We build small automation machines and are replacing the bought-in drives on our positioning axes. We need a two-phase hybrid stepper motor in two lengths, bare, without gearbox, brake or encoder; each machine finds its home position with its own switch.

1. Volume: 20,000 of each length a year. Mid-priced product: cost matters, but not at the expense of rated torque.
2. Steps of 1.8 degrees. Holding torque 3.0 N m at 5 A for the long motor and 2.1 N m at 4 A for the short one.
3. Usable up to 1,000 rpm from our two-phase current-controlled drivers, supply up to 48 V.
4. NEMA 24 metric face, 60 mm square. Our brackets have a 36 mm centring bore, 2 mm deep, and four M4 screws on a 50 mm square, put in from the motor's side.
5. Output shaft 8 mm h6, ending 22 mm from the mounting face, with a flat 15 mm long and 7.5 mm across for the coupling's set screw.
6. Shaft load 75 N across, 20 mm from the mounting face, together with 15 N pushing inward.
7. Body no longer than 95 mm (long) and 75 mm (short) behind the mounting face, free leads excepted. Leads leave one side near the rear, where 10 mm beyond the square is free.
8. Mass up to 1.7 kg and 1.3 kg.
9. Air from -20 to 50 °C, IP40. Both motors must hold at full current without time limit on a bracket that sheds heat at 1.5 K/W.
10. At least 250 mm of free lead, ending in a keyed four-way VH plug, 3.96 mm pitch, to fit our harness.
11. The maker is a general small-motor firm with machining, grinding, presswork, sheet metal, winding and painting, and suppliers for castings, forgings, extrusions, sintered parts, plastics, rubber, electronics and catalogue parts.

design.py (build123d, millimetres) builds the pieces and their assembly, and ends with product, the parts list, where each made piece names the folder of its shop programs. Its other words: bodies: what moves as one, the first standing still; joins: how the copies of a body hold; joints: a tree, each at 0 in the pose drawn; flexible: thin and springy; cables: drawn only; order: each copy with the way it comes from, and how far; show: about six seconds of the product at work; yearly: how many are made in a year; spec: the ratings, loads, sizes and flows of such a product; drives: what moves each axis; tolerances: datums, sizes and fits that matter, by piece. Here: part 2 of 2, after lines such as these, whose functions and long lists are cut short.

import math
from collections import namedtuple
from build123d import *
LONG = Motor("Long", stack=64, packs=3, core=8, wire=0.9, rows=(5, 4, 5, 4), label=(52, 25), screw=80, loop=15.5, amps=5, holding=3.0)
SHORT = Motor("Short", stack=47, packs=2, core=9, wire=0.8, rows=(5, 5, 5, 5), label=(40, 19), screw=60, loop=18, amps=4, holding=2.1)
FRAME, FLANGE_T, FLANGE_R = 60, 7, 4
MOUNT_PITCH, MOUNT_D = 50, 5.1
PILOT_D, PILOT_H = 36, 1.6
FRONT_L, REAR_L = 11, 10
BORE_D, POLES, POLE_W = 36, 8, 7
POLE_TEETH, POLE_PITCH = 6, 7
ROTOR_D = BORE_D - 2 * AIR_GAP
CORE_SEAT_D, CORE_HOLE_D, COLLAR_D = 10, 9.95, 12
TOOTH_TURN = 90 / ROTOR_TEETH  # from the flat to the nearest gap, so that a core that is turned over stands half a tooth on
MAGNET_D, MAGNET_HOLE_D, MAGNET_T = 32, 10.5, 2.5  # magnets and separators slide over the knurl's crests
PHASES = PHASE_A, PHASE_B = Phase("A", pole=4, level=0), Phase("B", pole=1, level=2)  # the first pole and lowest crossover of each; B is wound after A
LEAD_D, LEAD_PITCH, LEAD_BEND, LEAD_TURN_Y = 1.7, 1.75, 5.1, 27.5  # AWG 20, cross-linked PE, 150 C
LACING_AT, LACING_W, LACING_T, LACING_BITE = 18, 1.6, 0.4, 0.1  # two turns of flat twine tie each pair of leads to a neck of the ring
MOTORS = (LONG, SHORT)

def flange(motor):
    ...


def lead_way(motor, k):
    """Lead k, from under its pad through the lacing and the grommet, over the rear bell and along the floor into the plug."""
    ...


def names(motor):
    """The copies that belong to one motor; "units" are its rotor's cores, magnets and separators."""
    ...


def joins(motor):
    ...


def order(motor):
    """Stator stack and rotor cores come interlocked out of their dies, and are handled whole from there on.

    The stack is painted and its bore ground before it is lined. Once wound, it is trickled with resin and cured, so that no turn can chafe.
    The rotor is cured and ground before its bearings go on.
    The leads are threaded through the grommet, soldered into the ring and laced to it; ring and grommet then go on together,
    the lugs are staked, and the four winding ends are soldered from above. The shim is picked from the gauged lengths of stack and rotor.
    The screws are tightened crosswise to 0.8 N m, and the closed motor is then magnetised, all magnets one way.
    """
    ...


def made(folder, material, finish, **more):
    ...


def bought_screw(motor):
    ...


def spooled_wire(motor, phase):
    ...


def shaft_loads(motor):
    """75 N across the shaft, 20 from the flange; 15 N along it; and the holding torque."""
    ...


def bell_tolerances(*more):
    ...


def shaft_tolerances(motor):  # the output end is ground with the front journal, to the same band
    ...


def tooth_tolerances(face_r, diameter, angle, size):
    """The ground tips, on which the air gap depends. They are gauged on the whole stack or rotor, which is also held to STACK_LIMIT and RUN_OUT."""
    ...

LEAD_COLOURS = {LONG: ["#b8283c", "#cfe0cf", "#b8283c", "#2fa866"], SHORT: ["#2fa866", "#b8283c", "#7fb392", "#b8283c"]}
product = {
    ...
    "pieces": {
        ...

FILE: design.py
        "Short label": made("short_label", "PET", "white plastic"),
        # The maker's needle winder lays this wire on the poles, straight from the spool. With both phases on, the long motor loses 15.5 W cold and the short one 11 W.
        # In air of 50 C the long motor's copper then settles near 95 C on a bracket, and near 130 C with no heat sink at all.
        **{f"{motor.name} winding {phase.name}": spooled_wire(motor, phase) for motor in MOTORS for phase in PHASES},
        "Magnet": {"bought": f"ring magnet {MAGNET_D} x {MAGNET_HOLE_D} x {MAGNET_T}, magnetised along, neodymium N42SH",  # ground to order, and delivered unmagnetised
                   "material": "neodymium magnet", "finish": "nickel", "grams": 13.5},
        # Clearance C3: the tight fit on the stainless shaft takes up part of it, and more when the motor is hot.
        "Bearing inner ring": {"bought": "BEARING 608-2Z/C3", "material": "steel", "finish": "bright steel"},
        "Bearing outer ring": {"bought": "BEARING 608-2Z/C3", "material": "steel", "finish": "bright steel"},
        "Wave washer": {"bought": "wave spring washer for bearing 608, 21.6 x 17.8 x 0.3, 30 N", "material": "spring steel", "finish": "bright steel", "grams": 0.277, "flexible": True},
        "Shim": {"bought": "shim ring 16 x 22 x 0.5, steel, DIN 988", "material": "steel", "finish": "bright steel", "grams": 0.69},
        "Lacing": {"bought": f"flat braided polyester lacing twine {LACING_W} x 0.2, 130 N", "material": "twine", "finish": "white plastic", "grams": 0.02, "flexible": True},
        "Long tie screw": bought_screw(LONG),
        "Short tie screw": bought_screw(SHORT),
        "Lead plug": {"bought": "JST VHR-4N plug, 4 crimp contacts, 10 A", "material": "PA6", "finish": "white plastic", "grams": 1.5},
    },
    "bodies": {"frame": [], **{f"{motor.name.lower()} rotor": [names(motor)["shaft"], *names(motor)["stack"], *names(motor)["inner rings"]] for motor in MOTORS}},
    "joins": [join for motor in MOTORS for join in joins(motor)],
    "joints": [{"name": f"{motor.name.lower()} shaft", "type": "hinge", "on": "frame", "moves": f"{motor.name.lower()} rotor",
                "at": list(flange(motor).position), "axis": list(Plane(flange(motor)).z_dir)} for motor in MOTORS],
    # Peak is the holding torque with both phases on, and rated the running torque at low speed; at the top speed of 1,000 rpm about half of that is left.
    "drives": [{"joint": f"{motor.name.lower()} shaft", "by": [names(motor)["windings"][0], names(motor)["stack"][0]],
                "rated": round(0.7 * motor.holding, 1), "peak": motor.holding, "speed": 6000, "brake": False} for motor in MOTORS],
    # Supply: an outside two-phase chopper driver on 24 to 48 V sets each phase's current, 5 A in the long motor and 4 A in the short one.
    # Phase A (leads 1 and 3) and phase B (leads 4 and 2) each run from the plug through grommet and lacing to the connection ring, through their winding, and back.
    # One phase has the red pair and the other the green pair. The white tracer that tells a pair's leads apart is left off
    # The motors have no brake, encoder, sensor or stop button; the machine stops them by disabling the driver.
    "cables": [{"d": LEAD_D, "finish": f"{colour} plastic", "through": lead_way(motor, k)} for motor in MOTORS for k, colour in enumerate(LEAD_COLOURS[motor])],
    "order": [step for motor in MOTORS for step in order(motor)],
    "show": [{"move": {"long shaft": 90, "short shaft": -90}, "seconds": 0.8}, {"move": {"long shaft": 180, "short shaft": -180}, "seconds": 0.8},
             {"move": {"long shaft": 900, "short shaft": -900}, "seconds": 2.4, "steady": True}, {"move": {"long shaft": 0, "short shaft": 0}, "seconds": 2}],
    "tolerances": {"Front bell": bell_tolerances({"at": [PILOT_D / 2, 0, FRONT_L + PILOT_H / 2], "size": [-0.05, 0], "position": 0.05}), "Rear bell": bell_tolerances(),
                   **{f"Stator {kind}": tooth_tolerances(FRAME / 2 - 1, BORE_D, POLE_PITCH / 2, "H6") for kind in ("lamination", "end lamination")},
                   **{f"Rotor {kind}": tooth_tolerances(COLLAR_D, ROTOR_D, TOOTH_TURN, "h6") for kind in ("lamination", "end lamination")},
                   **{f"{motor.name} shaft": shaft_tolerances(motor) for motor in MOTORS}},
    "spec": {"grams": 2400,
             "volts": 48, "ip": 40, "celsius": [-20, 50], "rpm": 1000,
             "mates": [[names(motor)["Front bell"], f"holes {MOUNT_PITCH}"] for motor in MOTORS],
             "loads": [load for motor in MOTORS for load in shaft_loads(motor)]},
}
